A public vocational training authority equips its colleges with a four-wheel mobile robot chassis. Students mount their own sensors and computers on it and write its driving software. It is bought by tender in yearly lots, so every offered value must be measurable and spares must fit any robot of the lot. College technicians change batteries and drive parts themselves, with metric hex keys.

It works indoors on dry, dusty hard floors and short carpet, at 5 to 35 °C, and uses the buildings' wheelchair ramps. It must turn on the spot between benches. A person beside it must be able to cut its drive power with one hand.

It has to accept:
- the colleges' lithium chargers: 11.1 V nominal, 12.6 V full, 2 A, two-pole GX12 plug;
- their sensor bracket: four M3 threads on 50 x 55 mm in the deck;
- commands over CAN or RS-232.

The maker is a small robot builder with a machine shop and bench assembly. It can't commit to die-casting dies, and two people do all the assembly.

| Need | Target or limit |
|---|---|
| Yearly volume | 300 |
| Payload on the deck | 10 kg, centre of mass up to 80 mm above the deck, at a place the maker states |
| Speed, level, loaded, until the battery is empty | at least 0.5 m/s |
| Ramp, loaded | 1 in 12 |
| Circle swept when turning on the spot | at most 650 mm across |
| Running time at 40 W mean draw, payload included | 2.5 h |
| Storage bay (length, width, height) | 400 x 400 x 180 mm |
| Mass without payload | at most 7 kg |
| Ground clearance between the wheels | at least 25 mm |
| Wheel travel readout | steps of 0.5 mm or finer |
| Supply for the payload | battery voltage and 5 V, 1.5 A each |
| Battery change | 10 minutes |

**Design reasoning**

**1. What the ramp and the load ask for**

I assume 5.7 kg for the chassis, so the loaded robot weighs 15.7 kg, or 154 N. A 1 in 12 ramp takes 154/12 = 12.8 N. Carpet at a rolling coefficient of 0.05 takes 7.7 N. Together that is 20.5 N at the floor.

**2. Two driven wheels in front, two omni wheels behind**

- *Four driven rubber tyres* would scrub sideways in every turn on the spot. That loads the motors and spoils the travel readout.
- *Driven wheels amidships, with a free wheel at each end,* sweep a smaller circle. With the free wheels 250 mm apart, the foot of a 1 in 12 ramp leaves the middle hanging about 125/12/2 = 5 mm clear, and the drive is lost.
- *Swivel castors* at the rear kick the robot aside on each reversal.

So two coaxial driven wheels steer by their speed difference, and passive omni wheels follow 198 mm behind. The robot pivots about the middle of the drive axle. The farthest point is a rear roller: √(144² + 239²) + 9 = 288 mm, a circle of 576 mm.

**3. Where the payload sits**

I state its place as 70 mm behind the drive axle. With an estimated 60 percent of the chassis on the driven tyres, these carry 0.6 × 5.7 + 10 × 128/198 = 9.9 kg (97 N), and the omni wheels 5.8 kg (57 N). The chassis is rigid, so an uneven floor shifts load to one wheel of an axle. To be safe I size each wheel for its axle's whole share.

Stopping must not tip the robot forward. The combined centre of mass is about 73 mm behind the axle and 150 mm up, so the limit is 154 × 73/150 = 75 N. A 2 kg payload just as high puts the centre of mass about 77 mm behind the axle and 102 mm up, and the limit falls to 76 × 77/102 = 57 N. Braking at 1.5 A would give 2 × 0.025 × 64/0.7/0.075 = 61 N and could tip that robot. The driver board's own limit is therefore 1.2 A, which brakes with 2 × 0.020 × 64/0.7/0.075 = 49 N, so that on these estimates no software fault can tip the robot, which a braking test must confirm; that still drives each wheel with up to 0.020 × 64 × 0.7 = 0.90 Nm.

**4. Gearmotor: ratio between ramp and speed**

The tyres are 150 mm across, so the ramp needs 20.5 × 0.075/2 = 0.77 Nm a wheel. A 12 V, 22 W coreless motor gives 28 mNm continuously. Through 64:1 at 70 percent that is 1.25 Nm, of which the driver board's limit lets me use 0.90 Nm at the current's peaks.

- At 32:1 the ramp would need 34 mNm, more than the motor can hold.
- At 100:1 an empty battery would give under 0.4 m/s.
- At 64:1 and 9 V, with 0.8 V lost in the winding and 16.7 mV per rad/s, the motor turns at 491 rad/s, and the robot still runs at about 0.58 m/s on the level.

The Hall encoder gives 12 × 4 × 64 = 3,072 counts a wheel turn, or 0.15 mm each.

**5. A drive cartridge that keeps wheel loads off the gearhead**

A wheel straight on the gearhead's 6 mm shaft would put every knock into its small bearings. Instead an 8 mm shaft of 42CrMo4 runs in two 608 bearings in a turned 6061 housing. The housing reaches into the hollow rim, so the outer bearing's middle is only 9.5 mm from the wheel's.

- If the tread touches only at its outer edge, the weakest section is at the cross-pin hole: 97 N × 33 mm / 23 mm³ = about 140 MPa. The hole about doubles that at its edge, and it reverses every turn, so the fatigue strength with shocks has still to be worked out.
- An Oldham coupling with an acetal disc passes torque but no offset or thrust.
- In braking, gear friction adds to the motor. At the full 1.2 A limit the coupling and pin see 0.020 × 64/0.7 = 1.8 Nm.
- The outer bearing spacer is 0.1 mm shorter than the inner one, so the wheel screw never loads the balls.

The cartridge enters from outside through a 46 mm bore and is held by four M4 screws, so a technician can change it.

**6. Omni wheels that roll without bumps**

Each wheel is 100 mm across, with two rows of nine rollers staggered by half a pitch. A roller's outline is an arc of the wheel's circle, so one takes over where the last ends. Ten rollers of this length would run their pin seats into each other. The 3 mm pins are hardened dowels, since one roller at a time carries the wheel.

**7. One cast tub under a flat deck**

A folded box would need thick pads added for four axle seats. A die casting is ruled out. A sand-cast A356 tub has 4 mm walls, 7 to 8 mm at the seats, with its bosses cast in. Its lowest faces are 29 mm above the floor.

A 6061 frame on top holds two 3.04 mm panels flush. On a straight frame the 10 kg load sags the lid by about 0.3 mm, and a 2 mm sheet would sag about 1 mm; what the frame's thin cross bar adds is to be tested. The lid opens for the battery while the control panel and its wiring stay put.

**8. Battery, boards and wires**

An 11.1 V, 10.4 Ah pack holds 115 Wh; the duty takes 40 × 2.5 = 100 Wh. It lies on foam under a strap, just behind the motors. Three boards share one tray:

- **Power board:** 5 V converter, payload outlets behind self-resetting 2 A fuses, and a fuse and diode for the charge lead.
- **Driver board:** two bridges limited to 1.2 A in hardware.
- **Controller board:** encoders, CAN and RS-232.

Motor leads pass round the pack through saddles, so it lifts straight out. User cables leave through six rubber plugs, which are slit when needed. No cable crosses a moving joint.

The main toggle is too small to hit in a hurry. A red latching stop button with a 40 mm head, for the flat of the hand, therefore stands in the middle of the rear deck. It is wired between the panel's fuse and the toggle, so it cuts the drives, and the payload's supply with them.

**How the pieces are made**

- Tub and rims: sand cast, then machined. Draft is one degree on the tub walls.
- Deck frame, lid, control panel, strap and tray: laser cut; the frame is milled and the strap bent.
- Housings, flanges, hubs, axles and spacers: turned. A housing's spigot, register and bearing bore share one chucking, so they are concentric.
- Omni plates (2,400 a year), roller cores and treads (10,800 each): injection moulded, as these numbers carry a mould.
- Tyres and cable plugs: compression moulded.
- Bought: gearmotors, pack, bearings, pins, rivets, sleeves, controls, connectors and screws.

**Order of assembly**

1. Fit bearings, spacers and circlip in each housing; press in the shaft, then fit the cross pin and hexagon hub.
2. Join gearmotor, flange and coupling to it; screw the cartridge into the tub.
3. Fit the stub axles, board tray, battery and strap; plug in the leads.
4. Lay on the frame and control panel, plug in the panel's harness under the lid opening, then close the lid.
5. Rivet the roller rows, screw them to their hubs, and mount all four wheels.

For a battery change, lift off the payload, then remove four lid screws, one power plug and two strap screws.

**Check against the brief**

| Target | Verdict |
|---|---|
| 300 a year | met for tooling, without die-casting dies; the two fitters' time is to be tested |
| 10 kg payload | met by estimate at the stated place, 49 against 75 N in braking, or against 57 N with a 2 kg payload just as high; a braking test must confirm it |
| 0.5 m/s | met, about 0.58 m/s at 9 V |
| Ramp 1 in 12 | driving not shown: it needs 0.77 Nm, but 0.90 Nm is only the peak; the mean must be worked out from the motor's inductance, and the limiter's off time cut if it is too low; a loaded start on the ramp is to be tested; standing there with the power cut missed, as there are no wheel brakes |
| Swept circle 650 mm | met, 576 mm |
| 2.5 h at 40 W | to be tested: 2.9 h by the pack's rating, but the charge diode's voltage drop keeps the pack a little below full; if it falls short, a transistor must replace the diode |
| Storage bay | met, 329 x 360 x 150 mm |
| 7 kg | met on the estimate of 5.7 kg, which leaves 1.3 kg for the missing brakes; to be weighed with them |
| Clearance 25 mm | 29 mm unloaded; whether the loaded tyres sink less than 4 mm is to be tested, and their foam made firmer if not |
| Travel steps 0.5 mm | met, 0.15 mm |
| Payload supply | to be tested warm |
| Battery change 10 min | to be tested |
| Charger, bracket, data links | bracket met, four M3 threads on 50 x 55 mm; both data links have their sockets, but the links and charging through the diode are to be tested |
| Drive power cut by hand | met, red stop button on the rear deck; it cuts the payload's supply too, and on a ramp the robot may then roll |
| Metric hex keys | met, 3 mm for lid, strap and cartridge, 4 mm for the drive wheels |
| Spares fit any robot | not shown; the bearings' fits are chosen, but limits for the other seats and for the places of screw holes have still to be set |
| 5 to 35 °C | to be tested: running time in the cold, the boards' heat in the warm |

Trade-offs I accept, but for the missing brakes and what is left open:

- There is no suspension, so a driven wheel can go light on a bad floor.
- There is no mechanical brake: switched off or stopped by its button on a ramp, the robot may roll. Before release each driven wheel needs a spring-applied brake that grips when the drives lose power. It takes at least 12.8 × 0.075/2 = 0.48 Nm a wheel to hold the loaded robot there, and must stay under 57 × 0.075/2 = 2.1 Nm so as not to tip a lightly loaded one. Its place is in the hollow rim, as the encoders leave only 6 mm between the motors. Its type, its seat on the bearing housing, the current that releases it and the way of its lead into the tub have still to be worked out.
- The encoder sits before the gears and doesn't see their play on reversal.
- The tyres stand 34 mm above the deck beside it, so a wide payload needs spacers.
- The stop button stands 29 mm above the rear deck, so the payload must end in front of it, on spacers too, or the hand can't reach it.
- There is no bumper; whether the colleges need one is still to be asked.
- The omni wheels' bearings are sealed, but their rollers run dry, so dust will wear these; their life has to be tested.

The wheel brakes are not in the model yet.

design.py (build123d, millimetres) builds the pieces and their assembly, and ends with product, the parts list, where each made piece names the folder of its shop programs. Its other words: bodies: what moves as one, the first standing still; joins: how the copies of a body hold; joints: a tree, each at 0 in the pose drawn; flexible: thin and springy; couples: gears, screws, belts and cables; rolls: how it runs on the floor; cables: drawn only; order: each copy with the way it comes from, and how far; show: about six seconds of the product at work; along: threaded on before the wire is fixed; carries: the load of its use; yearly: how many are made in a year; spec: the ratings, loads, sizes and flows of such a product; drives: what moves each axis; tools: tool points with their payload; unit: two parts of one bought reducer or screw. Part 1 of 2:

FILE: design.py
"""Compass C1: a differential-drive robot chassis with two driven wheels and two omni wheels."""
from copy import deepcopy
from functools import cache
from math import atan2, cos, radians, sin, sqrt, tan

from build123d import *


SIDES = (-1, 1)  # right (-x) and left (+x); forward is -y
TAP_DRILL = {3: 2.5, 4: 3.3, 5: 4.2}
CLEAR = {3: 3.4, 4: 4.5, 5: 5.5}
LEAD = 0.5  # lead-in chamfer
UP, DOWN = (Align.CENTER, Align.CENTER, Align.MIN), (Align.CENTER, Align.CENTER, Align.MAX)

# Axes
TYRE_R, OMNI_R = 75, 50
TRACK, WHEELBASE = 300, 198

# Deck
DECK_W, DECK_L, DECK_R, DECK_Z = 230, 310, 9, 116
DECK_Y = WHEELBASE / 2
FRAME_T, FRAME_W, FRAME_LIP, FRAME_EDGE = 6.35, 8, 2.5, 0.5
FRAME_BREAK = 0.3  # inside the lip, and on the lower edges, where fingers lift the robot and cables pass
PANEL_T, PANEL_GAP = 3.04, 0.3
PANEL_Z = DECK_Z - PANEL_T
PANEL_X = DECK_W / 2 - FRAME_LIP - PANEL_GAP
PANEL_FRONT, PANEL_REAR = (DECK_Y + s * (DECK_L / 2 - FRAME_LIP - PANEL_GAP) for s in SIDES)
SEAM_Y, SEAM_GAP, TONGUE_Y, TONGUE_X = 170, 0.6, 178, 54
CORNER_SCREWS = [(s * (DECK_W / 2 - 8), DECK_Y + e * (DECK_L / 2 - 8)) for e in SIDES for s in SIDES]
LID_SCREWS = [(s * 49.5, 141) for s in SIDES]
PANEL_SCREWS = [(s * 63.5, 177) for s in SIDES]
ACCESSORY_HOLES = [(x, y) for x in (41, 91) for y in (75, 130)]
BAR_Y, BAR_W, EAR_R, CLINCH_HOLE = 171, 32, 8, 5.4  # cross bar under the seam
PLUG_R, PLUG_NECK_R, PLUG_EYE_R, PLUG_H, PLUG_FOOT = 12, 9.5, 4.5, 2.5, 1.5
PLUG_GROOVE, PLUG_MOUTH, PLUG_RAMP = 2.6, 0.2, 0.8  # the groove pinches the panel, and opens at its mouth
LID_PLUGS = [(-73, PANEL_FRONT, 180), (73, PANEL_FRONT, 180), (-PANEL_X, 102, 90), (PANEL_X, 102, -90), (0, TONGUE_Y - SEAM_GAP / 2, 0)]
PANEL_PLUGS = [(73, PANEL_REAR, 0)]
EDGE_PLUGS = LID_PLUGS[:-1] + PANEL_PLUGS
RELIEF_W, RELIEF_DEPTH = 2 * PLUG_R + 2, PLUG_FOOT + 0.2  # room for the plugs' lower flanges
PLUG_FLARE_R, NOTCH_R, NOTCH_LAND = 8, 8, 5  # the way of a 4 mm cable from a plug's eye past the frame
CONTROL_Y = 235
SWITCH_AT, FUSE_AT, SOCKET_AT, LAMP_AT = (-92, CONTROL_Y), (-68, CONTROL_Y), (-44, CONTROL_Y), (-68, 219)
SMALL_BUSH, LARGE_BUSH, BUSH_PLAY = 6, 12, 0.4
STOP_AT, STOP_BUSH, STOP_THREAD = (0, 215), 22, 12
SWITCH_THROW, SWITCH_PIVOT = 24, 3

# Tub
TUB_W, TUB_L, TUB_R, TUB_EDGE_R, DRAFT = 227, 307, 7.5, 5, 1
TUB_TOP, RUNNER_Z, BELLY_Z = DECK_Z - FRAME_T, 29, 33
BELLY_X, RUNNER_X = 75, 84
WALL, CAST_R = 4, 2
FLOOR_Z = BELLY_Z + WALL
SEAT_X, PAD_X = 110.5, 103.5  # spot faces outside and pads inside the side walls
DRIVE_PAD_W, STUB_PAD_W, CORNER_BOSS_R = 68, 34, 5.5
BOSS_D, BOSS_Z = 11, 45  # floor bosses
CORNER_THREAD, BOSS_THREAD = 11.5, 7.5
WALL_SCREW_Y, WALL_SCREW_Z = 150, 52
WALL_SCREW_X = TUB_W / 2 - (TUB_TOP - WALL_SCREW_Z) * tan(radians(DRAFT))

# Drive cartridge, by distance from the middle plane
GEAR_X, GEAR_D, GEAR_L, GEAR_RATIO = 91, 30, 35, 64
GEAR_PILOT, GEAR_PCD, GEAR_SHAFT, GEAR_SHAFT_L, GEAR_FLAT, GEAR_FLAT_L = 16, 24, 6, 15, 2.5, 9
MOTOR_D, MOTOR_L, ENCODER_L, OUTLET_W = 26, 42, 11, 8
FLANGE_T, REGISTER_D, REGISTER_L, FLANGE_PCD, FLANGE_GRIP = 4, 32, 1.5, 39, 2.5
HOUSING_X, HOUSING_END = GEAR_X + FLANGE_T, 145.5
SPIGOT_D, HOUSING_D, HOUSING_T, HOUSING_PCD, BARREL_D = 46, 63, 5, 54, 32
SPIGOT_PLAY, FLANGE_THREAD, ROOM_D = 0.04, 7, 26
AXLE_D, SPACER_L = 8, 8
DRIVE_BEARING, DRIVE_BORE, DRIVE_JOURNAL = (22, 7, 12.5), 22.01, 8.004  # 608: outside, width, inner ring; H7 and k5: the ring that turns is the tight one
CLIP_T, CLIP_GROOVE, DRIVE_CLIP_D = 1, 1.1, 23  # DIN 472 for a bore of 22
DRIVE_LIP_X = HOUSING_END - 1.5
DRIVE_BEARING_X = (DRIVE_LIP_X - 2 * DRIVE_BEARING[1] - SPACER_L, DRIVE_LIP_X - DRIVE_BEARING[1])
DRIVE_SPACER, DRIVE_SPACER_L = (19, 21.9), SPACER_L - 0.1  # bore and outside; the shorter spacer, so that the wheel screw never loads the balls
INNER_SPACER, SPACER_NECK, SPACER_COLLAR_D = (8.1, 11.5), 1.5, DRIVE_SPACER[0] - 0.6  # the collar centres it until the shaft is in
# Oldham coupling: the disc slides on two crossed tenons, so that neither offset nor thrust of the wheel's shaft reaches the gearhead
COUPLING_D, TENON_W, TENON_H, TENON_PLAY, DISC_T, DISC_GAP = 22, 5, 3.5, 0.03, 8.5, 0.5
CLAMP_X, CLAMP_PLAY, CLAMP_RECESS = GEAR_X + GEAR_SHAFT_L - GEAR_FLAT_L, 0.02, 10
CLAMP_MOUTH = 2 * GEAR_FLAT + 0.6  # the lead-in breaks only the bore's flat, and leaves a land for the step on the gearhead's shaft
SLIT_W, SLIT_END, CLAMP_SCREW_Y, CLAMP_SEAT = 1, 7.5, 7, 3.5
DISC_X = CLAMP_X + GEAR_FLAT_L + DISC_GAP
HEAD_X, HEAD_T = DISC_X + DISC_T + DISC_GAP, 2.5
SHAFT_X, SHAFT_END, SHOULDER_D, CENTRES = HEAD_X - TENON_H, 159.5, 11, (2.5, 5.4)  # mouths of the 60 degree centres
JOURNAL_END, HUB_SEAT_D, SHAFT_THREAD = DRIVE_LIP_X - 0.5, AXLE_D - 0.04, 7.8
CROSS_PIN_X, CROSS_PIN_D, CROSS_PIN_L, SLOT_W = 147, 2.5, 16, 2.8
SLOT_END = CROSS_PIN_X + 2.3  # the pin stays 1 clear of the slot's floor
COLLAR_D, COLLAR_X, COLLAR_END, HEX_END = 18, 146, 150.5, 160
HEX_AF, HEX_CORNERS, HEX_PLAY, HEX_CORNER_R = 12, 13, 0.1, 1.6  # 12 mm wheel hexagon

# Drive wheel
RIM_R, RIM_W, BEAD_R, RIM_LIP, BARREL_R = 57, 58, 55, 2, 52
RIM_X = (TRACK - RIM_W) / 2
DISH_R, DISH_DEPTH, HUB_R, HUB_T, SPOKE_T = 50, 16, 11, 12, 5
HUB_FACE = RIM_W - DISH_DEPTH
SPOKES, WINDOW_R, WINDOW_TIP, SPOKE_W, WINDOW_CORNER = 5, 48, 16.5, 15, 2.5
WASHER_D, WASHER_T = 18, 2
TYRE_W, CROWN_R, BLOCK_H, CARCASS, SIDEWALL, SIDEWALL_SET = 60, 170, 3.5, 1.6, 2.5, 0.8
BLOCKS, BLOCK_L, BLOCK_SLANT, BLOCK_CLIP, BLOCK_DRAFT, ROW_SHIFT, LUG_R = 20, 17, 30, 3, 8, 5, 66.5
TREAD_ROWS = [(-31, -16.5), (-12.5, -2), (2, 12.5), (16.5, 31)]
RIM_ANGLE, TYRE_ANGLE = {-1: -30, 1: 30}, {-1: 1, 1: 9}

# Omni wheel
ROLLERS, ROLLER_D, ROLLER_L, CORE_D, CORE_L, CORE_BORE, ROLLER_PIN_D, ROLLER_PIN_L = 9, 18, 19, 9, 19.4, 3.2, 3, 26
ROLLER_AT = OMNI_R - ROLLER_D / 2
ROW_X = (125, 144)
PLATE_R, PLATE_T, RECESS_R, RECESS_DEPTH, PLATE_PCD, ROLLER_GAP = 46.5, 4.5, 24, 1.5, 33, 0.2
RIVET_PCD, RIVET_D, SEAM_R = 78, 2, 0.2
SLEEVE_D, SLEEVE_HEAD, SLEEVE_L, PLATE_HOLE = 6.4, (9, 1), 2 * (PLATE_T - RECESS_DEPTH) - 0.04, 4.3  # a sleeve pinches both plates, then bottoms on the hub
OMNI_HUB_D, OMNI_HUB_X, OMNI_HUB_END, OMNI_FLANGE_D = 21, 122, 147, 44
OMNI_FLANGE_X = (ROW_X[0] + PLATE_T - RECESS_DEPTH, ROW_X[1] - PLATE_T + RECESS_DEPTH)
OMNI_BEARING, OMNI_LIP = (16, 5, 10.6), (18, 1.1)  # F688: outside, width, inner ring, and its flange
OMNI_BORE, OMNI_JOURNAL, OMNI_FLOAT = 15.99, 7.99, 0.25  # M7 and g6: the outer rings are tight, and the inner ones float between shoulder and washer
OMNI_BEARING_X = (OMNI_HUB_X - OMNI_LIP[1], OMNI_HUB_END + OMNI_LIP[1])  # their outward faces
STUB_D, STUB_T, STUB_PCD, STUB_SPIGOT, STUB_SPIGOT_L, STUB_NECK, STUB_THREAD = 31, 3, 22, 10, 5, 10.5, 8.8
STUB_END = OMNI_BEARING_X[1] + OMNI_FLOAT
AXLE_WASHER_D, AXLE_WASHER_T, AXLE_WASHER_BOSS = 17, 2.5, 0.5
OMNI_ANGLE = {-1: 87, 1: 3}

# Battery and boards
PACK, PACK_Y, PAD_T, PAD_SQUEEZE = (112, 70, 38), 63, 10, 3.3
PACK_TOP = FLOOR_Z + PAD_T - PAD_SQUEEZE + PACK[2]
STRAP_T, STRAP_W, STRAP_R, STRAP_END, STRAP_HOLE, TAB_H = 1.52, 30, 2, 73, 5, 16
PAD_L, PAD_W, PAD_R = PACK[0] - 4, PACK[1] - 2, 4
PACK_FUSE, PACK_FUSE_X, PACK_LEAD_Z = (24, 9, 14), -38, PACK_TOP - 12
PACK_PLAY = 0.4  # each side of a pack at its largest size
STRAP_X, TAB_Y = PACK[0] / 2 + PACK_PLAY, PACK[1] / 2 + PACK_PLAY
STRAP_SCREWS = [(s * 65, PACK_Y) for s in SIDES]
TRAY_T, TRAY_W, TRAY_L, TRAY_Y, STANDOFF_L, STANDOFF_D = 1.9, 148, 130, 174, 8, 4.2
TRAY_SCREWS = [(s * x, y) for x, y in ((45, 117), (62, 228)) for s in SIDES]
BOARD_T, BOARD_Z, BOARD_INSET, BOARD_CORNER = 1.6, BOSS_Z + STANDOFF_L, 4, 2
BOARDS = {"Driver": ((110, 50), (0, 211)), "Power": ((62, 54), (-39, 153)), "Controller": ((74, 54), (33, 153))}  # size and middle
PLUG_SERIES = {"VH": (3.96, 3.9, 16.5, 10), "XH": (2.5, 4.9, 9.8, 3), "XT30": (5, 5.2, 17, 15)}  # JST and Amass: pitch, length of both ends, mated height, amperes
SOCKETS = {  # reference: series, poles, place on the board; those that the user works lie under the lid
    "Driver": {"J1": ("VH", 3, (-29, -17)), "J2": ("VH", 2, (-26, 6)), "J3": ("VH", 2, (26, 6)), "J4": ("XH", 10, (21, -20))},
    "Power": {"J1": ("XT30", 2, (-12.5, -20)), "J2": ("VH", 5, (-19, -6)), "J3": ("VH", 3, (-1, 20)), "J4": ("VH", 4, (13, -20))},
    "Controller": {"J1": ("XH", 10, (0, 21)), "J2": ("XH", 4, (-21, 21)), "J3": ("XH", 4, (21, 21)), "J4": ("XH", 3, (-6, -21)), "J5": ("XH", 3, (-21, -21))}}
SADDLE_X, SADDLE_Y, SADDLE_Z, SADDLE_FOOT, SADDLE_EYE, WALL_SADDLE_T = 96, 78, RUNNER_Z + WALL, (16, 16, 1.5), (12, 5), 5.5
PIN_HOLE = {"VH": 1.7, "XH": 0.95, "XT30": 1.8}
USER_PORTS = [("Controller", "J4"), ("Controller", "J5"), ("Power", "J4")]  # RS-232, CAN and the payload's supply, left free


def polar(pcd, count, start=0):
    return [(pcd / 2 * cos(radians(start + k * 360 / count)), pcd / 2 * sin(radians(start + k * 360 / count))) for k in range(count)]


HOUSING_HOLES, FLANGE_HOLES, GEAR_HOLES = polar(HOUSING_PCD, 4, 45), polar(FLANGE_PCD, 4, 45), polar(GEAR_PCD, 4)
STUB_HOLES, PLATE_HOLES, RIVET_HOLES = polar(STUB_PCD, 3), polar(PLATE_PCD, 6), polar(RIVET_PCD, ROLLERS, 180 / ROLLERS)


def axle(side, y, z, x=0):
    """A frame on an axle, x from the middle plane: its z points outward and its x up."""
    return Plane((side * x, y, z), x_dir=(0, 0, 1), z_dir=(side, 0, 0))


def section(points):
    """A half section of (radius, height) corners, to be revolved about z."""
    with BuildSketch(Plane.XZ) as sketch:
        with BuildLine():
            Polyline(*points, close=True)
        make_face()
    return sketch.sketch


def centre_hole(mouth):
    """The room of a 60 degree centre, from z = 0 down."""
    return revolve(section([(0, 0), (mouth / 2, 0), (0, -mouth / 2 / tan(radians(30)))]), Axis.Z, mode=Mode.PRIVATE)


def tapped(size, depth, further=1.5):
    """The room of a blind tapped hole, from z = 0 down."""
    r, core = size / 2, TAP_DRILL[size] / 2
    bottom = depth + further
    return revolve(section([(0, 0), (r, 0), (r, -depth), (core, -depth), (core, -bottom), (0, -bottom - core * tan(radians(20)))]), Axis.Z, mode=Mode.PRIVATE)


def near(vertices, points):
    return [v for v in vertices if any(abs(v.X - x) + abs(v.Y - y) < 1e-3 for x, y in points)]


# ---------------------------------------------------------------- body

def belly(lift):
    """All that lies under the belly and the two runners, raised by lift."""
    shift = lift * tan(atan2(BELLY_Z - RUNNER_Z, RUNNER_X - BELLY_X) / 2)
    half = [(BELLY_X + shift, BELLY_Z + lift), (RUNNER_X + shift, RUNNER_Z + lift), (TUB_W, RUNNER_Z + lift), (TUB_W, 0)]
    with BuildPart() as part:
        with BuildSketch(Plane.XZ.offset(-DECK_Y)) as profile:
            Polygon(*[(-x, z) for x, z in half], *half[::-1], align=None)
            fillet(near(profile.vertices(), [(s * half[0][0], half[0][1]) for s in SIDES]), 8 + lift)
            fillet(near(profile.vertices(), [(s * half[1][0], half[1][1]) for s in SIDES]), 12 - lift)
        extrude(amount=TUB_L, both=True)
    return part.part


def drafted(outline, stock, edge_r, lift):
    """A body that tapers down from its outline at the tub's top to the belly, with rounded lower edges."""
    with BuildPart() as part:
        extrude(outline, TUB_TOP - RUNNER_Z + 1, dir=(0, 0, -1), taper=DRAFT)
        add(belly(lift), mode=Mode.SUBTRACT)
        walls = part.faces().filter_by(lambda f: abs(f.normal_at().Z) < 0.1)
        fillet([e for f in walls for e in f.edges() if e.bounding_box().max.Z < BOSS_Z], edge_r)
        if stock:
            extrude(outline, stock, dir=(0, 0, 1), taper=-DRAFT)
    return part.part


def tub_outside(stock):
    with BuildSketch(Plane.XY.offset(TUB_TOP)) as outside:
        with Locations((0, DECK_Y)):
            RectangleRounded(TUB_W, TUB_L, TUB_R)
    return drafted(outside.sketch, stock, TUB_EDGE_R, 0)


def tub_inside(stock):
    """The room in the tub, less its corner posts, axle pads and floor bosses."""
    with BuildSketch(Plane.XY.offset(TUB_TOP)) as inside:
        with Locations((0, DECK_Y)):
            Rectangle(TUB_W - 2 * WALL, TUB_L - 2 * WALL)
        for x, y in CORNER_SCREWS:
            with Locations((x + CORNER_BOSS_R * (1 if x > 0 else -1), y + CORNER_BOSS_R * (1 if y > 0 else -1))):
                Rectangle(4 * CORNER_BOSS_R, 4 * CORNER_BOSS_R, mode=Mode.SUBTRACT)
        for y, width in ((0, DRIVE_PAD_W), (WHEELBASE, STUB_PAD_W)):
            with Locations(*[(s * (PAD_X + 10), y) for s in SIDES]):
                Rectangle(20, width, mode=Mode.SUBTRACT)
        fillet(inside.vertices(), 2.5)
    with BuildPart() as room:
        add(drafted(inside.sketch, stock, 1, WALL))
        with BuildSketch(Plane.XY.offset(FLOOR_Z)):
            with Locations(*TRAY_SCREWS, *STRAP_SCREWS):
                Circle(BOSS_D / 2)
        extrude(amount=BOSS_Z - FLOOR_Z + stock, taper=2 * DRAFT, mode=Mode.SUBTRACT)
        feet = room.edges().filter_by(GeomType.CIRCLE).filter_by(lambda e: e.is_closed and abs(e.center().Z - FLOOR_Z) < 0.01)
        fillet(feet, CAST_R)
    return room.part


def make_tub():
    corner_hole, boss_hole = tapped(4, CORNER_THREAD), tapped(4, BOSS_THREAD)
    with BuildPart() as tub:
        add(tub_outside(0))
        add(tub_inside(0), mode=Mode.SUBTRACT)
        with Locations(*[(x, y, TUB_TOP) for x, y in CORNER_SCREWS]):
            add(corner_hole, mode=Mode.SUBTRACT)
        with Locations(*[(x, y, BOSS_Z) for x, y in TRAY_SCREWS + STRAP_SCREWS]):
            add(boss_hole, mode=Mode.SUBTRACT)
        for side in SIDES:  # seats of the drive cartridges and stub axles
            for y, z, seat, bore, holes in ((0, TYRE_R, HOUSING_D, SPIGOT_D, HOUSING_HOLES), (WHEELBASE, OMNI_R, STUB_D, STUB_SPIGOT, STUB_HOLES)):
                face = axle(side, y, z, SEAT_X)
                with BuildSketch(face):
                    Circle(seat / 2 + 0.5)
                extrude(amount=5, mode=Mode.SUBTRACT)
                with BuildSketch(face):
                    Circle(bore / 2)
                    with Locations(*holes):
                        Circle(2)
                extrude(amount=-11, mode=Mode.SUBTRACT)
                with Locations(face):
                    Cone(bore / 2, bore / 2 + LEAD, LEAD, align=DOWN, mode=Mode.SUBTRACT)
        with BuildSketch(Plane.YZ):
            with Locations((WALL_SCREW_Y, WALL_SCREW_Z)):
                Circle(CLEAR[4] / 2)
        extrude(amount=TUB_W, both=True, mode=Mode.SUBTRACT)
    return tub.part


@cache
def frame_outline():
    """The deck frame in plan: a ring with corner gussets, the cross bar and a notch under each cable plug."""
    with BuildSketch() as plan:
        with Locations((0, DECK_Y)):
            Rectangle(DECK_W - 2 * FRAME_W, DECK_L - 2 * FRAME_W)
        with Locations(*CORNER_SCREWS):
            Rectangle(2 * EAR_R, 2 * EAR_R, mode=Mode.SUBTRACT)
        with Locations((0, BAR_Y)):
            Rectangle(DECK_W, BAR_W, mode=Mode.SUBTRACT)
        for x, y in LID_SCREWS:
            with Locations((x, y - EAR_R)):
                Rectangle(2 * EAR_R, BAR_Y - y, align=(Align.CENTER, Align.MIN), mode=Mode.SUBTRACT)
        with Locations((0, TONGUE_Y - PLUG_R / 2)):
            Rectangle(RELIEF_W + 2, PLUG_R + 4)
        with Locations(*[Location((x, y), angle) * Location((0, FRAME_LIP + PANEL_GAP - NOTCH_LAND - NOTCH_R)) for x, y, angle in EDGE_PLUGS]):
            Circle(NOTCH_R)
        fillet(plan.vertices(), 3.5)
    with BuildSketch() as frame:
        with Locations((0, DECK_Y)):
            RectangleRounded(DECK_W, DECK_L, DECK_R)
        add(plan.sketch, mode=Mode.SUBTRACT)
    return frame.sketch


def plug_reliefs():
    with BuildSketch() as reliefs:
        for x, y, angle in EDGE_PLUGS:
            with Locations(Location((x, y), angle) * Location((0, PANEL_GAP - RELIEF_W / 2))):
                RectangleRounded(RELIEF_W + 4, RELIEF_W, 3.5)
    return reliefs.sketch


def make_deck_frame():
    reliefs = plug_reliefs()
    with BuildPart() as frame:
        extrude(frame_outline(), FRAME_T)
        chamfer(frame.faces().sort_by(Axis.Z)[-1].outer_wire().edges(), FRAME_EDGE)
        chamfer(frame.faces().sort_by(Axis.Z)[0].edges(), FRAME_BREAK)
        with BuildSketch(Plane.XY.offset(FRAME_T)):
            with Locations((0, DECK_Y)):
                RectangleRounded(DECK_W - 2 * FRAME_LIP, DECK_L - 2 * FRAME_LIP, DECK_R - FRAME_LIP)
        extrude(amount=-PANEL_T, mode=Mode.SUBTRACT)
        chamfer(frame.faces().sort_by(Axis.Z)[-1].inner_wires()[0].edges(), FRAME_BREAK)
        with BuildSketch(Plane.XY.offset(FRAME_T - PANEL_T)):
            add(reliefs)
        extrude(amount=-RELIEF_DEPTH, mode=Mode.SUBTRACT)
        with Locations(*CORNER_SCREWS):
            Hole(CLEAR[4] / 2)
        with Locations(*LID_SCREWS, *PANEL_SCREWS):
            Hole(CLINCH_HOLE / 2)
    return frame.part


def panel_outline(side, plugs):
    """The lid (side -1) or the control panel (1) in plan, parted at the stepped seam."""
    seam, tongue, step = SEAM_Y + side * SEAM_GAP / 2, TONGUE_Y + side * SEAM_GAP / 2, TONGUE_X + side * SEAM_GAP / 2
    end = PANEL_REAR if side > 0 else PANEL_FRONT
    half = [(step, tongue), (step, seam), (PANEL_X, seam), (PANEL_X, end)]
    with BuildSketch() as plan:
        Polygon(*([(-x, y) for x, y in half[::-1]] + half)[::side], align=None)
        fillet(near(plan.vertices(), [(s * PANEL_X, end) for s in SIDES]), DECK_R - FRAME_LIP - PANEL_GAP)
        fillet(near(plan.vertices(), [(s * step, y) for s in SIDES for y in (seam, tongue)]), 1.5)
        with Locations(*[(x, y) for x, y, _ in plugs]):
            Circle(PLUG_NECK_R, mode=Mode.SUBTRACT)
    return plan.sketch


def make_lid():
    outline = panel_outline(-1, LID_PLUGS)
    with BuildPart() as lid:
        extrude(outline, PANEL_T, dir=(0, 0, 1))
        with Locations(*CORNER_SCREWS[:2], *LID_SCREWS):
            Hole(CLEAR[4] / 2)
        with Locations(*ACCESSORY_HOLES):
            Hole(3 / 2)  # M3
    return lid.part


def make_control_panel():
    outline = panel_outline(1, PANEL_PLUGS)
    with BuildPart() as panel:
        extrude(outline, PANEL_T, dir=(0, 0, 1))
        with Locations(*CORNER_SCREWS[2:], *PANEL_SCREWS):
            Hole(CLEAR[4] / 2)
        with Locations(SWITCH_AT, LAMP_AT):
            Hole((SMALL_BUSH + BUSH_PLAY) / 2)
        with Locations(FUSE_AT, SOCKET_AT):
            Hole((LARGE_BUSH + BUSH_PLAY) / 2)
        with Locations(STOP_AT):
            Hole((STOP_BUSH + BUSH_PLAY) / 2)
    return panel.part


def make_cable_plug():
    """Half of a blind grommet; its skin is slit when a cable has to pass."""
    foot, lip = -PANEL_T - PLUG_FOOT, PLUG_R - PLUG_RAMP
    with BuildPart() as plug:
        with BuildSketch(Plane.XZ) as profile:
            Polygon((0, -1), (PLUG_EYE_R, -1), (PLUG_FLARE_R, foot), (PLUG_R, foot), (PLUG_R, -PANEL_T - PLUG_MOUTH), (lip, -PLUG_GROOVE), (PLUG_NECK_R, -PLUG_GROOVE),
                    (PLUG_NECK_R, 0), (lip, 0), (PLUG_R, PLUG_MOUTH), (PLUG_R, PLUG_H), (PLUG_EYE_R, PLUG_H), (PLUG_EYE_R, 0), (0, 0), align=None)
            fillet(profile.vertices().group_by(Axis.Y)[-1], 2)
        revolve(axis=Axis.Z.reverse(), revolution_arc=180)
    return plug.part


# ---------------------------------------------------------------- drive cartridge

def housing_profile():
    """Outside, then inside, from the motor's end; heights from that end."""
    seat, end, lip = SEAT_X - HOUSING_X, HOUSING_END - HOUSING_X, DRIVE_LIP_X - HOUSING_X
    spigot, flange, barrel, bore = (SPIGOT_D - SPIGOT_PLAY) / 2, HOUSING_D / 2, BARREL_D / 2, DRIVE_BORE / 2
    register, room = REGISTER_L + 1, HEAD_X + HEAD_T + 1 - HOUSING_X
    outside = [(spigot - LEAD, 0), (spigot, LEAD), (spigot, seat), (flange - LEAD, seat), (flange, seat + LEAD), (flange, seat + HOUSING_T - LEAD),
               (flange - LEAD, seat + HOUSING_T), (barrel + 2, seat + HOUSING_T), (barrel, seat + HOUSING_T + 2), (barrel, end - 1), (barrel - 1, end)]
    inside = [(REGISTER_D / 2 + LEAD, 0), (REGISTER_D / 2, LEAD), (REGISTER_D / 2, register), (ROOM_D / 2, register), (ROOM_D / 2, room),
              (bore + LEAD, room), (bore, room + LEAD), (bore, lip), (9.5, lip), (9.5, end)]
    return outside, inside


def make_bearing_housing():
    outside, inside = housing_profile()
    screw_hole = tapped(3, FLANGE_THREAD)
    with BuildPart() as housing:
        revolve(section(outside + inside[::-1]), Axis.Z)
        with Locations((0, 0, DRIVE_BEARING_X[0] - HOUSING_X - CLIP_GROOVE / 2)):
            Cylinder(DRIVE_CLIP_D / 2, CLIP_GROOVE, mode=Mode.SUBTRACT)
        with Locations(*HOUSING_HOLES):
            Hole(CLEAR[4] / 2)
        with Locations(*[Location((x, y, 0), (180, 0, 0)) for x, y in FLANGE_HOLES]):
            add(screw_hole, mode=Mode.SUBTRACT)
    return housing.part


def flange_profile():
    rim, register, pilot, top = SPIGOT_D / 2 - 0.5, (REGISTER_D - SPIGOT_PLAY) / 2, (GEAR_PILOT + 0.03) / 2, FLANGE_T + REGISTER_L
    outside = [(register - 0.3, top), (register, top - 0.3), (register, FLANGE_T), (rim - 0.3, FLANGE_T), (rim, FLANGE_T - 0.3), (rim, 0)]
    return outside, [(pilot + 0.3, top), (pilot, top - 0.3), (pilot, 0)]


def make_motor_flange():
    outside, inside = flange_profile()
    with BuildPart() as flange:
        revolve(section(outside + inside[::-1]), Axis.Z)
        with Locations(*[(x, y, FLANGE_T + REGISTER_L) for x, y in GEAR_HOLES]):
            CounterBoreHole(CLEAR[3] / 2, 3, FLANGE_T + REGISTER_L - FLANGE_GRIP)
        with Locations(*FLANGE_HOLES):
            Hole(CLEAR[3] / 2)
    return flange.part


def tenon_room():
    """What is milled away on both sides of a coupling's tenon, which lies along x with its tip at z = 0."""
    half = (TENON_W - TENON_PLAY) / 2
    with BuildPart() as room:
        with BuildSketch(Plane.YZ):
            Polygon((half - LEAD, 0), (half, -LEAD), (half, -TENON_H), (COUPLING_D, -TENON_H), (COUPLING_D, 0), align=None)
            mirror(about=Plane.YZ)
        extrude(amount=COUPLING_D, both=True)
    return room.part


def make_coupling_hub():
    """A slit collar that squeezes the gearhead's shaft across its flat; z = 0 stops on the end of that flat."""
    top, beside_tenon = GEAR_FLAT_L + TENON_H, tenon_room()
    with BuildPart() as hub:
        with BuildSketch():
            Circle((GEAR_SHAFT + CLAMP_PLAY) / 2)
            with Locations((GEAR_FLAT + CLAMP_PLAY / 2, 0)):
                Rectangle(GEAR_SHAFT, GEAR_SHAFT, align=(Align.MIN, Align.CENTER), mode=Mode.SUBTRACT)
        d_bore = extrude(amount=top, mode=Mode.PRIVATE)
        Cylinder(COUPLING_D / 2, top, align=UP)
        add(d_bore, mode=Mode.SUBTRACT)
        Cone(CLAMP_MOUTH / 2, 0, CLAMP_MOUTH / 2, align=UP, mode=Mode.SUBTRACT)
        with Locations((0, 0, top)):
            Cylinder(CLAMP_RECESS / 2, TENON_H, align=DOWN, mode=Mode.SUBTRACT)
            add(beside_tenon, mode=Mode.SUBTRACT)
        with Locations((0, -SLIT_END)):
            Box(SLIT_W, COUPLING_D, top, align=(Align.CENTER, Align.MIN, Align.MIN), mode=Mode.SUBTRACT)
        for x, d, way in ((CLAMP_SEAT, 6, 1), (0, CLEAR[3], 1), (0, 3, -1)):  # head, shank and thread of the M3 screw
            with BuildSketch(Plane.YZ.offset(x)):
                with Locations((CLAMP_SCREW_Y, GEAR_FLAT_L / 2)):
                    Circle(d / 2)
            extrude(amount=way * COUPLING_D / 2, mode=Mode.SUBTRACT)
    return hub.part


def make_coupling_disc():
    with BuildPart() as disc:
        Cylinder(COUPLING_D / 2, DISC_T, align=UP)
        Box(2 * COUPLING_D, TENON_W, TENON_H, align=UP, mode=Mode.SUBTRACT)
        with Locations((0, 0, DISC_T)):
            Box(TENON_W, 2 * COUPLING_D, TENON_H, align=DOWN, mode=Mode.SUBTRACT)
    return disc.part


def shaft_profile(stock=0):
    """From the wheel's end to the coupling, with stock on what is ground; heights from the tenon's tip."""
    end, step, shoulder, head = (x - SHAFT_X for x in (SHAFT_END, JOURNAL_END, DRIVE_BEARING_X[0], HEAD_X + HEAD_T))
    seat, r, collar, coupling = HUB_SEAT_D / 2 + stock, DRIVE_JOURNAL / 2 + stock, SHOULDER_D / 2, COUPLING_D / 2
    return [(seat - LEAD - stock, end), (seat, end - LEAD - stock), (seat, step + LEAD), (r, step), (r, shoulder), (collar, shoulder),
            (collar, head + 1), (collar + 1, head), (coupling - LEAD, head), (coupling, head - LEAD), (coupling, 0)]


def make_drive_shaft():
    end, beside_tenon = SHAFT_END - SHAFT_X, tenon_room()
    screw_hole, head_centre, end_centre = tapped(5, SHAFT_THREAD, 1.3), *(centre_hole(mouth) for mouth in CENTRES)
    with BuildPart() as shaft:
        revolve(section([(0, end), *shaft_profile(), (0, 0)]), Axis.Z)
        with Locations((0, 0, end)):
            add(screw_hole, mode=Mode.SUBTRACT)
            add(end_centre, mode=Mode.SUBTRACT)
        with Locations(Rot(180, 0, 90)):
            add(head_centre, mode=Mode.SUBTRACT)
            add(beside_tenon, mode=Mode.SUBTRACT)
        with BuildSketch(Plane.YZ):
            with Locations((0, CROSS_PIN_X - SHAFT_X)):
                Circle(CROSS_PIN_D / 2)
        extrude(amount=AXLE_D, both=True, mode=Mode.SUBTRACT)
    return shaft.part


def hex_hub_profile():
    """From the wheel's end to the bearing; heights from the bearing's ring."""
    end, collar, seat = (x - DRIVE_LIP_X for x in (HEX_END, COLLAR_X, COLLAR_END))
    r = HEX_CORNERS / 2
    return [(r - LEAD, end), (r, end - LEAD), (r, seat), (COLLAR_D / 2, seat), (COLLAR_D / 2, collar), (SHOULDER_D / 2, collar), (SHOULDER_D / 2, 0)]


def make_hex_hub():
    """The wheel screw clamps it between rim and bearing; its open slot takes the torque from the cross pin."""
    profile, bore = hex_hub_profile(), AXLE_D / 2
    end, seat = profile[0][1], profile[2][1]
    with BuildPart() as hub:
        revolve(section([(bore, end), *profile, (bore, 0)]), Axis.Z)
        with BuildSketch(Plane.XY.offset(seat)):
            Circle(COLLAR_D / 2)
            RegularPolygon(HEX_AF / 2, 6, major_radius=False, rotation=30, mode=Mode.SUBTRACT)
        extrude(amount=end - seat, mode=Mode.SUBTRACT)
        Box(2 * COLLAR_D, SLOT_W, SLOT_END - DRIVE_LIP_X, align=UP, mode=Mode.SUBTRACT)
    return hub.part


def inner_spacer_profile():
    """One half, from an end to the collar."""
    neck, collar = INNER_SPACER[1] / 2, SPACER_COLLAR_D / 2
    return [(neck, 0), (neck, SPACER_NECK), (collar - LEAD, SPACER_NECK), (collar, SPACER_NECK + LEAD)]


def make_inner_spacer():
    bore = INNER_SPACER[0] / 2
    half = [(bore, LEAD), (bore + LEAD, 0), *inner_spacer_profile()]
    with BuildPart() as spacer:
        revolve(section(half + [(r, SPACER_L - z) for r, z in half[::-1]]), Axis.Z)
    return spacer.part


def make_drive_spacer():
    with BuildPart() as spacer:
        Cylinder(DRIVE_SPACER[1] / 2, DRIVE_SPACER_L, align=UP)
        Hole(DRIVE_SPACER[0] / 2)
    return spacer.part


# ---------------------------------------------------------------- drive wheel

DISH_SLOPE = DISH_DEPTH / (DISH_R - HUB_R)


def dish_back(r):
    return HUB_FACE - SPOKE_T + (r - HUB_R) * DISH_SLOPE


def rim_inside():
    """The cast back of the dish, from the hub's back face out to the barrel."""
    deepest = dish_back(BARREL_R - 6)
    return [(HUB_R, HUB_FACE - HUB_T), (HUB_R + 1, dish_back(HUB_R + 1) - 2), (HUB_R + 4, dish_back(HUB_R + 4)), (BARREL_R - 6, deepest),
            (BARREL_R - 3.8, deepest - 1), (BARREL_R - 3, deepest - 4), (BARREL_R - 2.85, deepest - 8)]


@cache
def rim_window():
    """The window that lies about -x, between two spokes."""
    half = radians(180 / SPOKES) - atan2(SPOKE_W / 2, WINDOW_R)
    x, y = -WINDOW_R * cos(half), WINDOW_R * sin(half)
    with BuildSketch() as window:
        with BuildLine():
            Polyline((x, y), (-WINDOW_TIP, 0), (x, -y))
            ThreePointArc((x, -y), (-WINDOW_R, 0), (x, y))
        make_face()
        fillet(window.vertices(), WINDOW_CORNER)
    return window.sketch


def rim_socket():
    """The pocket for the hexagon hub, in the back of the rim"""
    with BuildSketch() as socket:
        RegularPolygon((HEX_AF + HEX_PLAY) / 2, 6, major_radius=False)
        fillet(socket.vertices(), HEX_CORNER_R)
    return socket.sketch


def make_rim():
    back, window, socket = rim_inside(), rim_window(), rim_socket()
    profile = [(0, HUB_FACE - HUB_T), *back, (BARREL_R, back[-1][1] - 3), (BARREL_R, 3.5), (BARREL_R + 2, 0), (RIM_R, 0), (RIM_R, RIM_LIP), (BEAD_R, RIM_LIP),
               (BEAD_R, RIM_W - RIM_LIP), (RIM_R, RIM_W - RIM_LIP), (RIM_R, RIM_W - LEAD), (RIM_R - LEAD, RIM_W), (DISH_R, RIM_W), (HUB_R, HUB_FACE), (0, HUB_FACE)]
    with BuildPart() as rim:
        revolve(section(profile), Axis.Z)
        with BuildSketch(Plane.XY.offset(RIM_W)):
            with PolarLocations(0, SPOKES):
                add(window)
            Circle(CLEAR[5] / 2)
        extrude(amount=-RIM_W, mode=Mode.SUBTRACT)
        with BuildSketch(Plane.XY.offset(HEX_END - RIM_X)):
            add(socket)
        extrude(amount=-HUB_T, mode=Mode.SUBTRACT)
    return rim.part


def washer_profile():
    return [(WASHER_D / 2 - 3, WASHER_T), (WASHER_D / 2, WASHER_T - 1), (WASHER_D / 2, 0)]


def make_wheel_washer():
    with BuildPart() as washer:
        revolve(section([(CLEAR[5] / 2, WASHER_T), *washer_profile(), (CLEAR[5] / 2, 0)]), Axis.Z)
    return washer.part


def crown_drop(z):
    return CROWN_R - sqrt(CROWN_R ** 2 - z ** 2)


def crowned(top, half, bottom, shoulder, smooth=False):
    """A tyre section from radius bottom up to a crown at radius top, half wide to each side, with round shoulders."""
    edge, groove = top - crown_drop(half), TREAD_ROWS[2][1] + 2
    with BuildSketch() as sketch:
        with BuildLine():
            Polyline((edge, half), (bottom, half), (bottom, -half), (edge, -half))
            if smooth:
                ThreePointArc((edge, -half), (top, 0), (edge, half))
            else:
                Polyline((edge, -half), (top - crown_drop(groove), -groove), (top, 0), (top - crown_drop(groove), groove), (edge, half))
        make_face()
        fillet(near(sketch.vertices(), [(edge, half), (edge, -half)]), shoulder)
    return sketch.sketch


def insert_section():
    """The room in the tyre, which narrows between the beads."""
    wall, bead, knee = TYRE_W / 2 - SIDEWALL_SET - SIDEWALL, RIM_W / 2 - RIM_LIP - SIDEWALL, RIM_R + SIDEWALL
    crown = crowned(TYRE_R - BLOCK_H - CARCASS, wall, knee, 4)
    with BuildSketch() as room:
        add(crown)
        Polygon((BEAD_R, -bead), (knee, -wall), (knee, wall), (BEAD_R, bead), align=None)
    return room.sketch


def tyre_section(hollow=True):
    """The carcass under the blocks, with its two beads."""
    seat, wall = RIM_W / 2 - RIM_LIP, TYRE_W / 2 - SIDEWALL_SET
    outside, room = crowned(TYRE_R - BLOCK_H, wall, RIM_R, 5.5), insert_section()
    with BuildSketch(Plane.XZ) as carcass:
        add(outside)
        with Locations((RIM_R, 0)):
            Rectangle(2 * (RIM_R - BEAD_R), 2 * seat)
        if hollow:
            add(room, mode=Mode.SUBTRACT)
    return carcass.sketch


@cache
def tread_blocks():
    """One slanting line of four blocks."""
    envelope = revolve(Plane.XZ * crowned(TYRE_R, TYRE_W / 2, LUG_R, 4, smooth=True), Axis.Z)
    carcass = revolve(Plane.XZ * crowned(TYRE_R - BLOCK_H - 1, TYRE_W / 2 - SIDEWALL_SET - 1, BEAD_R, 4.5), Axis.Z)
    blocks = []
    for k, (z0, z1) in enumerate(TREAD_ROWS):
        lean, on_crown = (z1 - z0) / 2 * tan(radians(BLOCK_SLANT)), z1 - z0 < 12
        with BuildPart() as block:
            with BuildSketch(Plane.XZ.offset(-TYRE_R - 0.5)) as top:
                Polygon((-lean - BLOCK_L / 2, z0), (BLOCK_L / 2 - lean, z0), (BLOCK_L / 2 + lean, z1), (lean - BLOCK_L / 2, z1), align=None)
                tips = top.vertices().sort_by(Axis.X)
                chamfer([tips[0], tips[-1]], BLOCK_CLIP)
            extrude(amount=12, taper=-BLOCK_DRAFT if on_crown else 0)
            add(envelope, mode=Mode.INTERSECT)
            add(carcass, mode=Mode.SUBTRACT)
        blocks.append(block.part.rotate(Axis.Z, (k - 1.5) * ROW_SHIFT))
    return blocks


def make_tyre(hollow=True):
    carcass, blocks = tyre_section(hollow), tread_blocks()
    with BuildPart() as tyre:
        revolve(carcass, Axis.Z)
        add([deepcopy(block).rotate(Axis.Z, k * 360 / BLOCKS) for k in range(BLOCKS) for block in blocks])
    return tyre.part


def make_tyre_insert():
    with BuildPart() as insert:
        revolve(Plane.XZ * insert_section(), Axis.Z)
    return insert.part


# ---------------------------------------------------------------- omni wheel

def stub_profile():
    """From the washer's end to the flange; heights from the tub's spot face."""
    end, shoulder, r, neck = STUB_END - SEAT_X, OMNI_BEARING_X[0] - SEAT_X, OMNI_JOURNAL / 2, STUB_NECK / 2
    return [(r - 0.3, end), (r, end - 0.3), (r, shoulder), (neck, shoulder), (neck, STUB_T + 1), (neck + 1, STUB_T),
            (STUB_D / 2 - 0.3, STUB_T), (STUB_D / 2, STUB_T - 0.3), (STUB_D / 2, 0)]


def stub_spigot():
    r = (STUB_SPIGOT - SPIGOT_PLAY) / 2
    return [(r - LEAD, -STUB_SPIGOT_L), (r, LEAD - STUB_SPIGOT_L), (r, 0)]


def make_stub_axle():
    profile, screw_hole = stub_profile(), tapped(5, STUB_THREAD)
    with BuildPart() as stub:
        revolve(section([(0, profile[0][1]), *profile, *stub_spigot()[::-1], (0, -STUB_SPIGOT_L)]), Axis.Z)
        with Locations((0, 0, profile[0][1])):
            add(screw_hole, mode=Mode.SUBTRACT)
        with Locations(*STUB_HOLES):
            Hole(CLEAR[4] / 2)
    return stub.part


def omni_hub_profile():
    """Outside, then inside, from the washer's end; heights from the tub's end."""
    end, (near_face, far_face) = OMNI_HUB_END - OMNI_HUB_X, (x - OMNI_HUB_X for x in OMNI_FLANGE_X)
    r, flange, bore = OMNI_HUB_D / 2, OMNI_FLANGE_D / 2, OMNI_BORE / 2
    outside = [(r - LEAD, end), (r, end - LEAD), (r, far_face), (flange - LEAD, far_face), (flange, far_face - LEAD),
               (flange, near_face + LEAD), (flange - LEAD, near_face), (r, near_face), (r, LEAD), (r - LEAD, 0)]
    return outside, [(bore + 0.3, end), (bore, end - 0.3), (bore, 0.3), (bore + 0.3, 0)]


def make_omni_hub():
    outside, inside = omni_hub_profile()
    with BuildPart() as hub:
        revolve(section(outside + inside[::-1]), Axis.Z)
        with Locations(*PLATE_HOLES):
            Hole(4 / 2)  # M4
    return hub.part


def axle_washer_profile():
    r, boss = AXLE_WASHER_D / 2, STUB_NECK / 2
    return [(r - 3, AXLE_WASHER_T), (r, AXLE_WASHER_T - 1), (r, AXLE_WASHER_BOSS), (boss, AXLE_WASHER_BOSS), (boss, 0)]


def make_axle_washer():
    """A domed cap over the bearing. It seats on the journal's end, and its boss meets the inner ring only."""
    with BuildPart() as washer:
        revolve(section([(CLEAR[5] / 2, AXLE_WASHER_T), *axle_washer_profile(), (CLEAR[5] / 2, 0)]), Axis.Z)
    return washer.part


def pin_seats():
    with BuildPart() as seats:
        with PolarLocations(ROLLER_AT, ROLLERS):
            Cylinder(ROLLER_PIN_D / 2, ROLLER_PIN_L + 0.4, rotation=(90, 0, 0))
    return seats.part


def make_omni_plate():
    """Half of a row; z = 0 is the face that meets its twin."""
    bore, web, slope = OMNI_HUB_D / 2 + 0.1, PLATE_T - RECESS_DEPTH, tan(radians(DRAFT))
    profile = [(bore, 0), (PLATE_R, 0), (PLATE_R, web - 0.2), (PLATE_R - 2, PLATE_T), (RECESS_R + 0.5, PLATE_T), (RECESS_R, web), (bore + web * slope, web)]
    seats = pin_seats()
    with BuildPart() as plate:
        revolve(section(profile), Axis.Z)
        fillet(plate.edges().filter_by(GeomType.CIRCLE).filter_by(lambda e: abs(e.radius - RECESS_R) < 0.01), 1)
        with BuildSketch():
            with PolarLocations(ROLLER_AT + ROLLER_D / 2 - 0.8, ROLLERS):
                RectangleRounded(2 * ROLLER_D, CORE_L + 2 * ROLLER_GAP, 2.5)
        extrude(amount=PLATE_T, taper=-DRAFT, mode=Mode.SUBTRACT)
        add(seats, mode=Mode.SUBTRACT)
        for places, d in ((PLATE_HOLES[::2], SLEEVE_D + 0.1), (PLATE_HOLES[1::2], PLATE_HOLE), (RIVET_HOLES, RIVET_D + 0.1)):
            with Locations(*places):
                Hole(d / 2)
    return plate.part


def core_profile():
    half = [(CORE_D / 2, 1), (CORE_D / 2 - 0.75, ROLLER_L / 2), (CORE_D / 2 - 0.75, CORE_L / 2)]
    return [(r, -z) for r, z in half[::-1]] + half


def make_roller_core():
    mouth = CORE_BORE / 2 + 0.1  # draft of the core pins
    with BuildPart() as core:
        revolve(section([(mouth, -CORE_L / 2), *core_profile(), (mouth, CORE_L / 2), (CORE_BORE / 2, 0)]), Axis.Z)
    return core.part


def make_roller_tread():
    """A barrel whose outline is an arc of the wheel's circle, with a fine seam round its crown."""
    half = ROLLER_L / 2
    end = sqrt(OMNI_R ** 2 - half ** 2) - ROLLER_AT
    with BuildPart() as tread:
        with BuildSketch(Plane.XZ) as profile:
            with BuildLine():
                Polyline((end, -half), *core_profile()[1:-1], (end, half))
                ThreePointArc((end, half), (ROLLER_D / 2, 0), (end, -half))
            make_face()
            fillet(near(profile.vertices(), [(end, half), (end, -half)]), 1.2)
            with Locations((ROLLER_D / 2, 0)):
                Circle(SEAM_R, mode=Mode.SUBTRACT)
        revolve(axis=Axis.Z)
    return tread.part


# ---------------------------------------------------------------- battery and boards

def make_battery_strap():
    """A hat over the pack, with a tab before and behind it; z = 0 is the underside of its feet."""
    top, t = PACK_TOP - BOSS_Z, STRAP_T
    under, over = [(STRAP_X, top), (STRAP_X, 0), (STRAP_END, 0)], [(STRAP_END, t), (STRAP_X + t, t), (STRAP_X + t, top + t)]
    half = under + over
    with BuildPart() as strap:
        with BuildSketch(Plane.XZ) as profile:
            Polygon(*half, *[(-x, z) for x, z in half[::-1]], align=None)
            fillet(near(profile.vertices(), [(s * x, z) for s in SIDES for x, z in (under[0], over[1])]), STRAP_R)
            fillet(near(profile.vertices(), [(s * x, z) for s in SIDES for x, z in (under[1], over[2])]), STRAP_R + t)
        extrude(amount=STRAP_W / 2, both=True)
        tab = [(TAB_Y, top), (TAB_Y, top + t - TAB_H), (TAB_Y + t, top + t - TAB_H), (TAB_Y + t, top + t)]
        with BuildSketch(Plane.YZ) as tabs:
            Polygon(*tab, *[(-y, z) for y, z in tab[::-1]], align=None)
            fillet(near(tabs.vertices(), [(s * TAB_Y, top) for s in SIDES]), STRAP_R)
            fillet(near(tabs.vertices(), [(s * (TAB_Y + t), top + t) for s in SIDES]), STRAP_R + t)
        extrude(amount=STRAP_W / 2, both=True)
        with Locations(*[(x, 0) for x, _ in STRAP_SCREWS]):
            Hole(STRAP_HOLE / 2)
    return strap.part


def make_battery_pad():
    with BuildPart() as pad:
        with BuildSketch():
            RectangleRounded(PAD_L, PAD_W, PAD_R)
        extrude(amount=PAD_T)
    return pad.part


def board_holes(name):
    (length, width), _ = BOARDS[name]
    return [(s * (length / 2 - BOARD_INSET), e * (width / 2 - BOARD_INSET)) for s in SIDES for e in SIDES]


STANDOFFS = [(x + u, y + v) for name, (_, (x, y)) in BOARDS.items() for u, v in board_holes(name)]


def make_board_tray():
    with BuildPart() as tray:
        with BuildSketch():
            with Locations((0, TRAY_Y)):
                RectangleRounded(TRAY_W, TRAY_L, 6)
        extrude(amount=TRAY_T)
        with Locations(*TRAY_SCREWS):
            Hole(CLEAR[4] / 2)
        with Locations(*STANDOFFS):
            Hole(STANDOFF_D / 2)
    return tray.part


def make_board(name):
    with BuildPart() as board:
        with BuildSketch():
            RectangleRounded(*BOARDS[name][0], BOARD_CORNER)
        extrude(amount=BOARD_T)
        with Locations(*board_holes(name)):
            Hole(3.2 / 2)
        for series, poles, (x, y) in SOCKETS[name].values():
            with Locations(*[(x + pin, y) for pin in pin_offsets(series, poles)]):
                Hole(PIN_HOLE[series] / 2)
    return board.part


def make_driver_board():
    return make_board("Driver")


def make_power_board():
    return make_board("Power")


def make_controller_board():
    return make_board("Controller")


# ---------------------------------------------------------------- bought parts

def make_screw(d, length, button=False):
    """ISO 4762 cap screw or ISO 7380 button head."""
    head, key = {3: (5.5, 2.5), 4: (7, 3), 5: (8.5, 4)}[d]
    head, high, key = (1.9 * d, 0.55 * d, key - 0.5) if button else (head, d, key)
    with BuildPart() as screw:
        Cylinder(head / 2, high, align=UP)
        fillet(screw.edges().sort_by(Axis.Z)[-1], 0.8 * high if button else 0.1 * d)
        Cylinder(d / 2, length, align=DOWN)
        with BuildSketch(Plane.XY.offset(high)):
            RegularPolygon(key / 2, 6, major_radius=False)
        extrude(amount=-0.55 * high, mode=Mode.SUBTRACT)
    return screw.part


def make_ring(bore, outside, thickness):
    with BuildPart() as ring:
        Cylinder(outside / 2, thickness, align=UP)
        Hole(bore / 2)
    return ring.part


def make_flanged_ring(bore, outside, length, flange):
    """z = 0 is the flange's outward face."""
    with BuildPart() as ring:
        Cylinder(outside / 2, length, align=UP)
        Cylinder(flange[0] / 2, flange[1], align=UP)
        Hole(bore / 2)
    return ring.part


def make_rivet(d, grip):
    with BuildPart() as rivet:
        Cylinder(d / 2, grip, align=DOWN)
        with BuildSketch(Plane.XZ):
            with BuildLine():
                Polyline((0, 0.6 * d), (0, 0), (0.875 * d, 0))
                TangentArc((0, 0.6 * d), (0.875 * d, 0), tangent=(1, 0))
            make_face()
        head = revolve(axis=Axis.Z)
        mirror(head, about=Plane.XY.offset(-grip / 2))
    return rivet.part


def make_nut(d, across, high):
    with BuildPart() as nut:
        with BuildSketch():
            RegularPolygon(across / 2, 6, major_radius=False)
        extrude(amount=high)
        Hole(d / 2)
    return nut.part


def make_pin(d, length):
    with BuildPart() as pin:
        Cylinder(d / 2, length, align=UP)
        chamfer(pin.edges().filter_by(GeomType.CIRCLE), 0.3)
    return pin.part


def make_circlip(groove, bore):
    with BuildPart() as clip:
        with BuildSketch():
            Circle(groove / 2)
            Circle(bore / 2, mode=Mode.SUBTRACT)
            with PolarLocations(groove / 2 - 2.2, 2, -30, 120):
                Circle(2)
                Circle(1, mode=Mode.SUBTRACT)
            Rectangle(groove, groove / 4, align=(Align.MIN, Align.CENTER), mode=Mode.SUBTRACT)
        extrude(amount=CLIP_T)
    return clip.part


def make_clinch_nut():
    with BuildPart() as nut:
        Cylinder(7.9 / 2, 2, align=UP)
        Cylinder(CLINCH_HOLE / 2, 0.9, align=DOWN)
        Hole(2)
    return nut.part


def make_wire_saddle(foot, tapped_foot=False):
    wide, high = SADDLE_EYE
    with BuildPart() as saddle:
        Box(*SADDLE_FOOT[:2], foot, align=UP)
        with BuildSketch(Plane.XZ):
            with Locations((0, foot + high / 2)):
                RectangleRounded(wide + 2.4, high + 2.4, 2.2)
                RectangleRounded(wide, high, 1, mode=Mode.SUBTRACT)
        extrude(amount=2.5, both=True)
        if tapped_foot:
            Cylinder(4 / 2, foot - 0.5, align=UP, mode=Mode.SUBTRACT)  # M4
    return saddle.part


def make_gearhead():
    """Ring gear housing; z = 0 is its mounting face."""
    r = GEAR_D / 2
    with BuildPart() as case:
        revolve(section([(3.02, 2), (GEAR_PILOT / 2, 2), (GEAR_PILOT / 2, 0), (r - 0.5, 0), (r, -0.5), (r, -GEAR_L), (4, -GEAR_L), (4, 2 - GEAR_L), (12, 2 - GEAR_L), (12, -9), (3.02, -9)]), Axis.Z)
        with Locations(*GEAR_HOLES):
            Hole(3 / 2, 6)
    return case.part


def make_gear_output():
    """Planet carriers and output shaft with its flat."""
    with BuildPart() as output:
        revolve(section([(0, GEAR_SHAFT_L), (2.6, GEAR_SHAFT_L), (3, GEAR_SHAFT_L - 0.4), (3, -9.05), (11, -9.05), (11, 2.05 - GEAR_L), (3.6, 2.05 - GEAR_L), (3.6, 8 - GEAR_L), (0, 8 - GEAR_L)]), Axis.Z)
        with Locations((GEAR_FLAT, 0, GEAR_SHAFT_L - GEAR_FLAT_L)):
            Box(2, GEAR_SHAFT, GEAR_SHAFT_L, align=(Align.MIN, Align.CENTER, Align.MIN), mode=Mode.SUBTRACT)
    return output.part


def make_motor_can():
    r = MOTOR_D / 2
    with BuildPart() as can:
        revolve(section([(1.52, 0), (r, 0), (r, -MOTOR_L), (1.52, -MOTOR_L), (1.52, 4 - MOTOR_L), (r - 2, 4 - MOTOR_L), (r - 2, -3), (1.52, -3)]), Axis.Z)
    return can.part


def make_rotor():
    """Sun pinion, shaft, winding and the encoder's magnet."""
    with BuildPart() as rotor:
        revolve(section([(0, 7.5), (3.2, 7.5), (3.2, 1), (1.5, 1), (1.5, -3.05), (10.5, -3.05), (10.5, 4.05 - MOTOR_L), (1.5, 4.05 - MOTOR_L), (1.5, -MOTOR_L - 4),
                         (7, -MOTOR_L - 4), (7, -MOTOR_L - 7), (0, -MOTOR_L - 7)]), Axis.Z)
    return rotor.part

def make_encoder():
    """Hall board under its cap, with the outlet of the motor's and the encoder's leads."""
    r = MOTOR_D / 2
    with BuildPart() as cap:
        revolve(section([(2.5, 0), (r, 0), (r, 1 - ENCODER_L), (r - 1, -ENCODER_L), (0, -ENCODER_L), (0, 1.5 - ENCODER_L), (r - 1.5, 1.5 - ENCODER_L), (r - 1.5, -2.5), (2.5, -2.5)]), Axis.Z)
        with Locations((r + 1, 0, -ENCODER_L / 2)):
            Box(4, OUTLET_W, ENCODER_L - 1)
    return cap.part


def make_battery():
    with BuildPart() as pack:
        Box(*PACK, align=UP)
        fillet(pack.edges().filter_by(Axis.Y), 9)
        fillet([e for face in pack.faces().filter_by(Axis.Y) for e in face.edges()], 2.5)
    return pack.part


def make_pack_fuse():
    """A blade fuse in its capped holder, in the pack's plus lead; y = 0 lies on the pack."""
    wide, deep, high = PACK_FUSE
    with BuildPart() as holder:
        Box(wide, deep, high, align=(Align.CENTER, Align.MIN, Align.CENTER))
        with Locations((0, deep / 2, high / 2)):
            Box(wide - 8, deep - 2, 6, align=UP)
        fillet(holder.edges().filter_by(Axis.Y), 1)
    return holder.part


def pin_offsets(series, poles):
    return [(k - (poles - 1) / 2) * PLUG_SERIES[series][0] for k in range(poles)]


def kind_name(series, poles):
    return series if series == "XT30" else f"{series}{poles}"


def xt30_outline(wall=0):
    """Two cut corners at the minus pole key the plug."""
    with BuildSketch() as outline:
        Rectangle(10.2 - 2 * wall, 5.2 - 2 * wall)
        chamfer(outline.vertices().group_by(Axis.X)[-1], 1.4 - wall / 2)
    return outline.sketch


def make_socket(series, poles):
    """Top entry header; the origin is the middle of its pin row, on the board."""
    pitch, ends = PLUG_SERIES[series][:2]
    row, pins = (poles - 1) * pitch, [(x, 0) for x in pin_offsets(series, poles)]
    with BuildPart() as socket:
        if series == "VH":  # base, posts and the wall that keys the plug
            with Locations((0, -1.4)):
                Box(row + ends, 6.8, 3.2, align=UP)
            with Locations((0, 2.85)):
                Box(row + 1.5, 1.7, 9.4, align=UP)
            with Locations(*[(x, y, -3.7) for x, y in pins]):
                Box(1.14, 1.14, 14.6, align=UP)
        elif series == "XT30":
            extrude(xt30_outline(), 9)
            extrude(Pos(0, 0, 3) * xt30_outline(0.7), 6, mode=Mode.SUBTRACT)
            with Locations(*pins):
                Cylinder(0.8, 3, align=DOWN)
        else:  # shroud with two key slots
            with Locations((0, -0.5)):
                Box(row + ends, 5.75, 7, align=UP)
            with Locations((0, -0.5, 2)):
                Box(row + ends - 1.7, 4.1, 5, align=UP, mode=Mode.SUBTRACT)
            with Locations(*[(s * row / 2, 2, 3.5) for s in SIDES]):
                Box(1.2, 1, 3.5, align=UP, mode=Mode.SUBTRACT)
            with Locations(*pins):
                Box(0.64, 0.64, 3.4, align=DOWN)
    return socket.part


def make_plug(series, poles):
    """The plug's housing, as it sits in its header."""
    pitch, ends, top, _ = PLUG_SERIES[series]
    row, pins = (poles - 1) * pitch, [(x, 0) for x in pin_offsets(series, poles)]
    with BuildPart() as plug:
        if series == "VH":
            with Locations((0, -1.45, 3.2)):
                Box(row + ends, 6.7, top - 3.2, align=UP)
            with Locations(*pins):
                Box(1.12, 1.12, 11.5, align=UP, mode=Mode.SUBTRACT)
            with BuildSketch(Plane.YZ):  # latch
                Polygon((1.9, 11), (3.8, 11), (3.8, 5.5), (4.9, 5.5), (5.7, 15.5), (4.5, 15.5), (4, 12.5), (1.9, 12.5), align=None)
            extrude(amount=2, both=True)
        elif series == "XT30":
            extrude(Pos(0, 0, 3.2) * xt30_outline(0.69), 5.8)
            extrude(Pos(0, 0, 9) * xt30_outline(), top - 9)
        else:
            with Locations((0, -0.5, 2)):
                Box(row + ends - 1.68, 4.12, top - 2, align=UP)
            with Locations((0, -0.5, top)):
                Box(row + ends, 5.7, 1, align=DOWN)
            with Locations(*[(s * row / 2, 1.9, 4) for s in SIDES]):
                Box(0.8, 0.8, top - 5, align=UP)
    return plug.part


def lugs(places, top):
    with BuildPart() as tags:
        with Locations(*[(x, y, top) for x, y in places]):
            Box(2.4, 0.8, LUG_L, align=DOWN)
    return tags.part


SWITCH_LUGS, FUSE_LUGS, SOCKET_LUGS, LAMP_LUGS = [(0, -4.5), (0, 4.5)], [(0, -3), (0, 3)], [(0, -2.5), (0, 2.5)], [(-1.25, 0), (1.25, 0)]
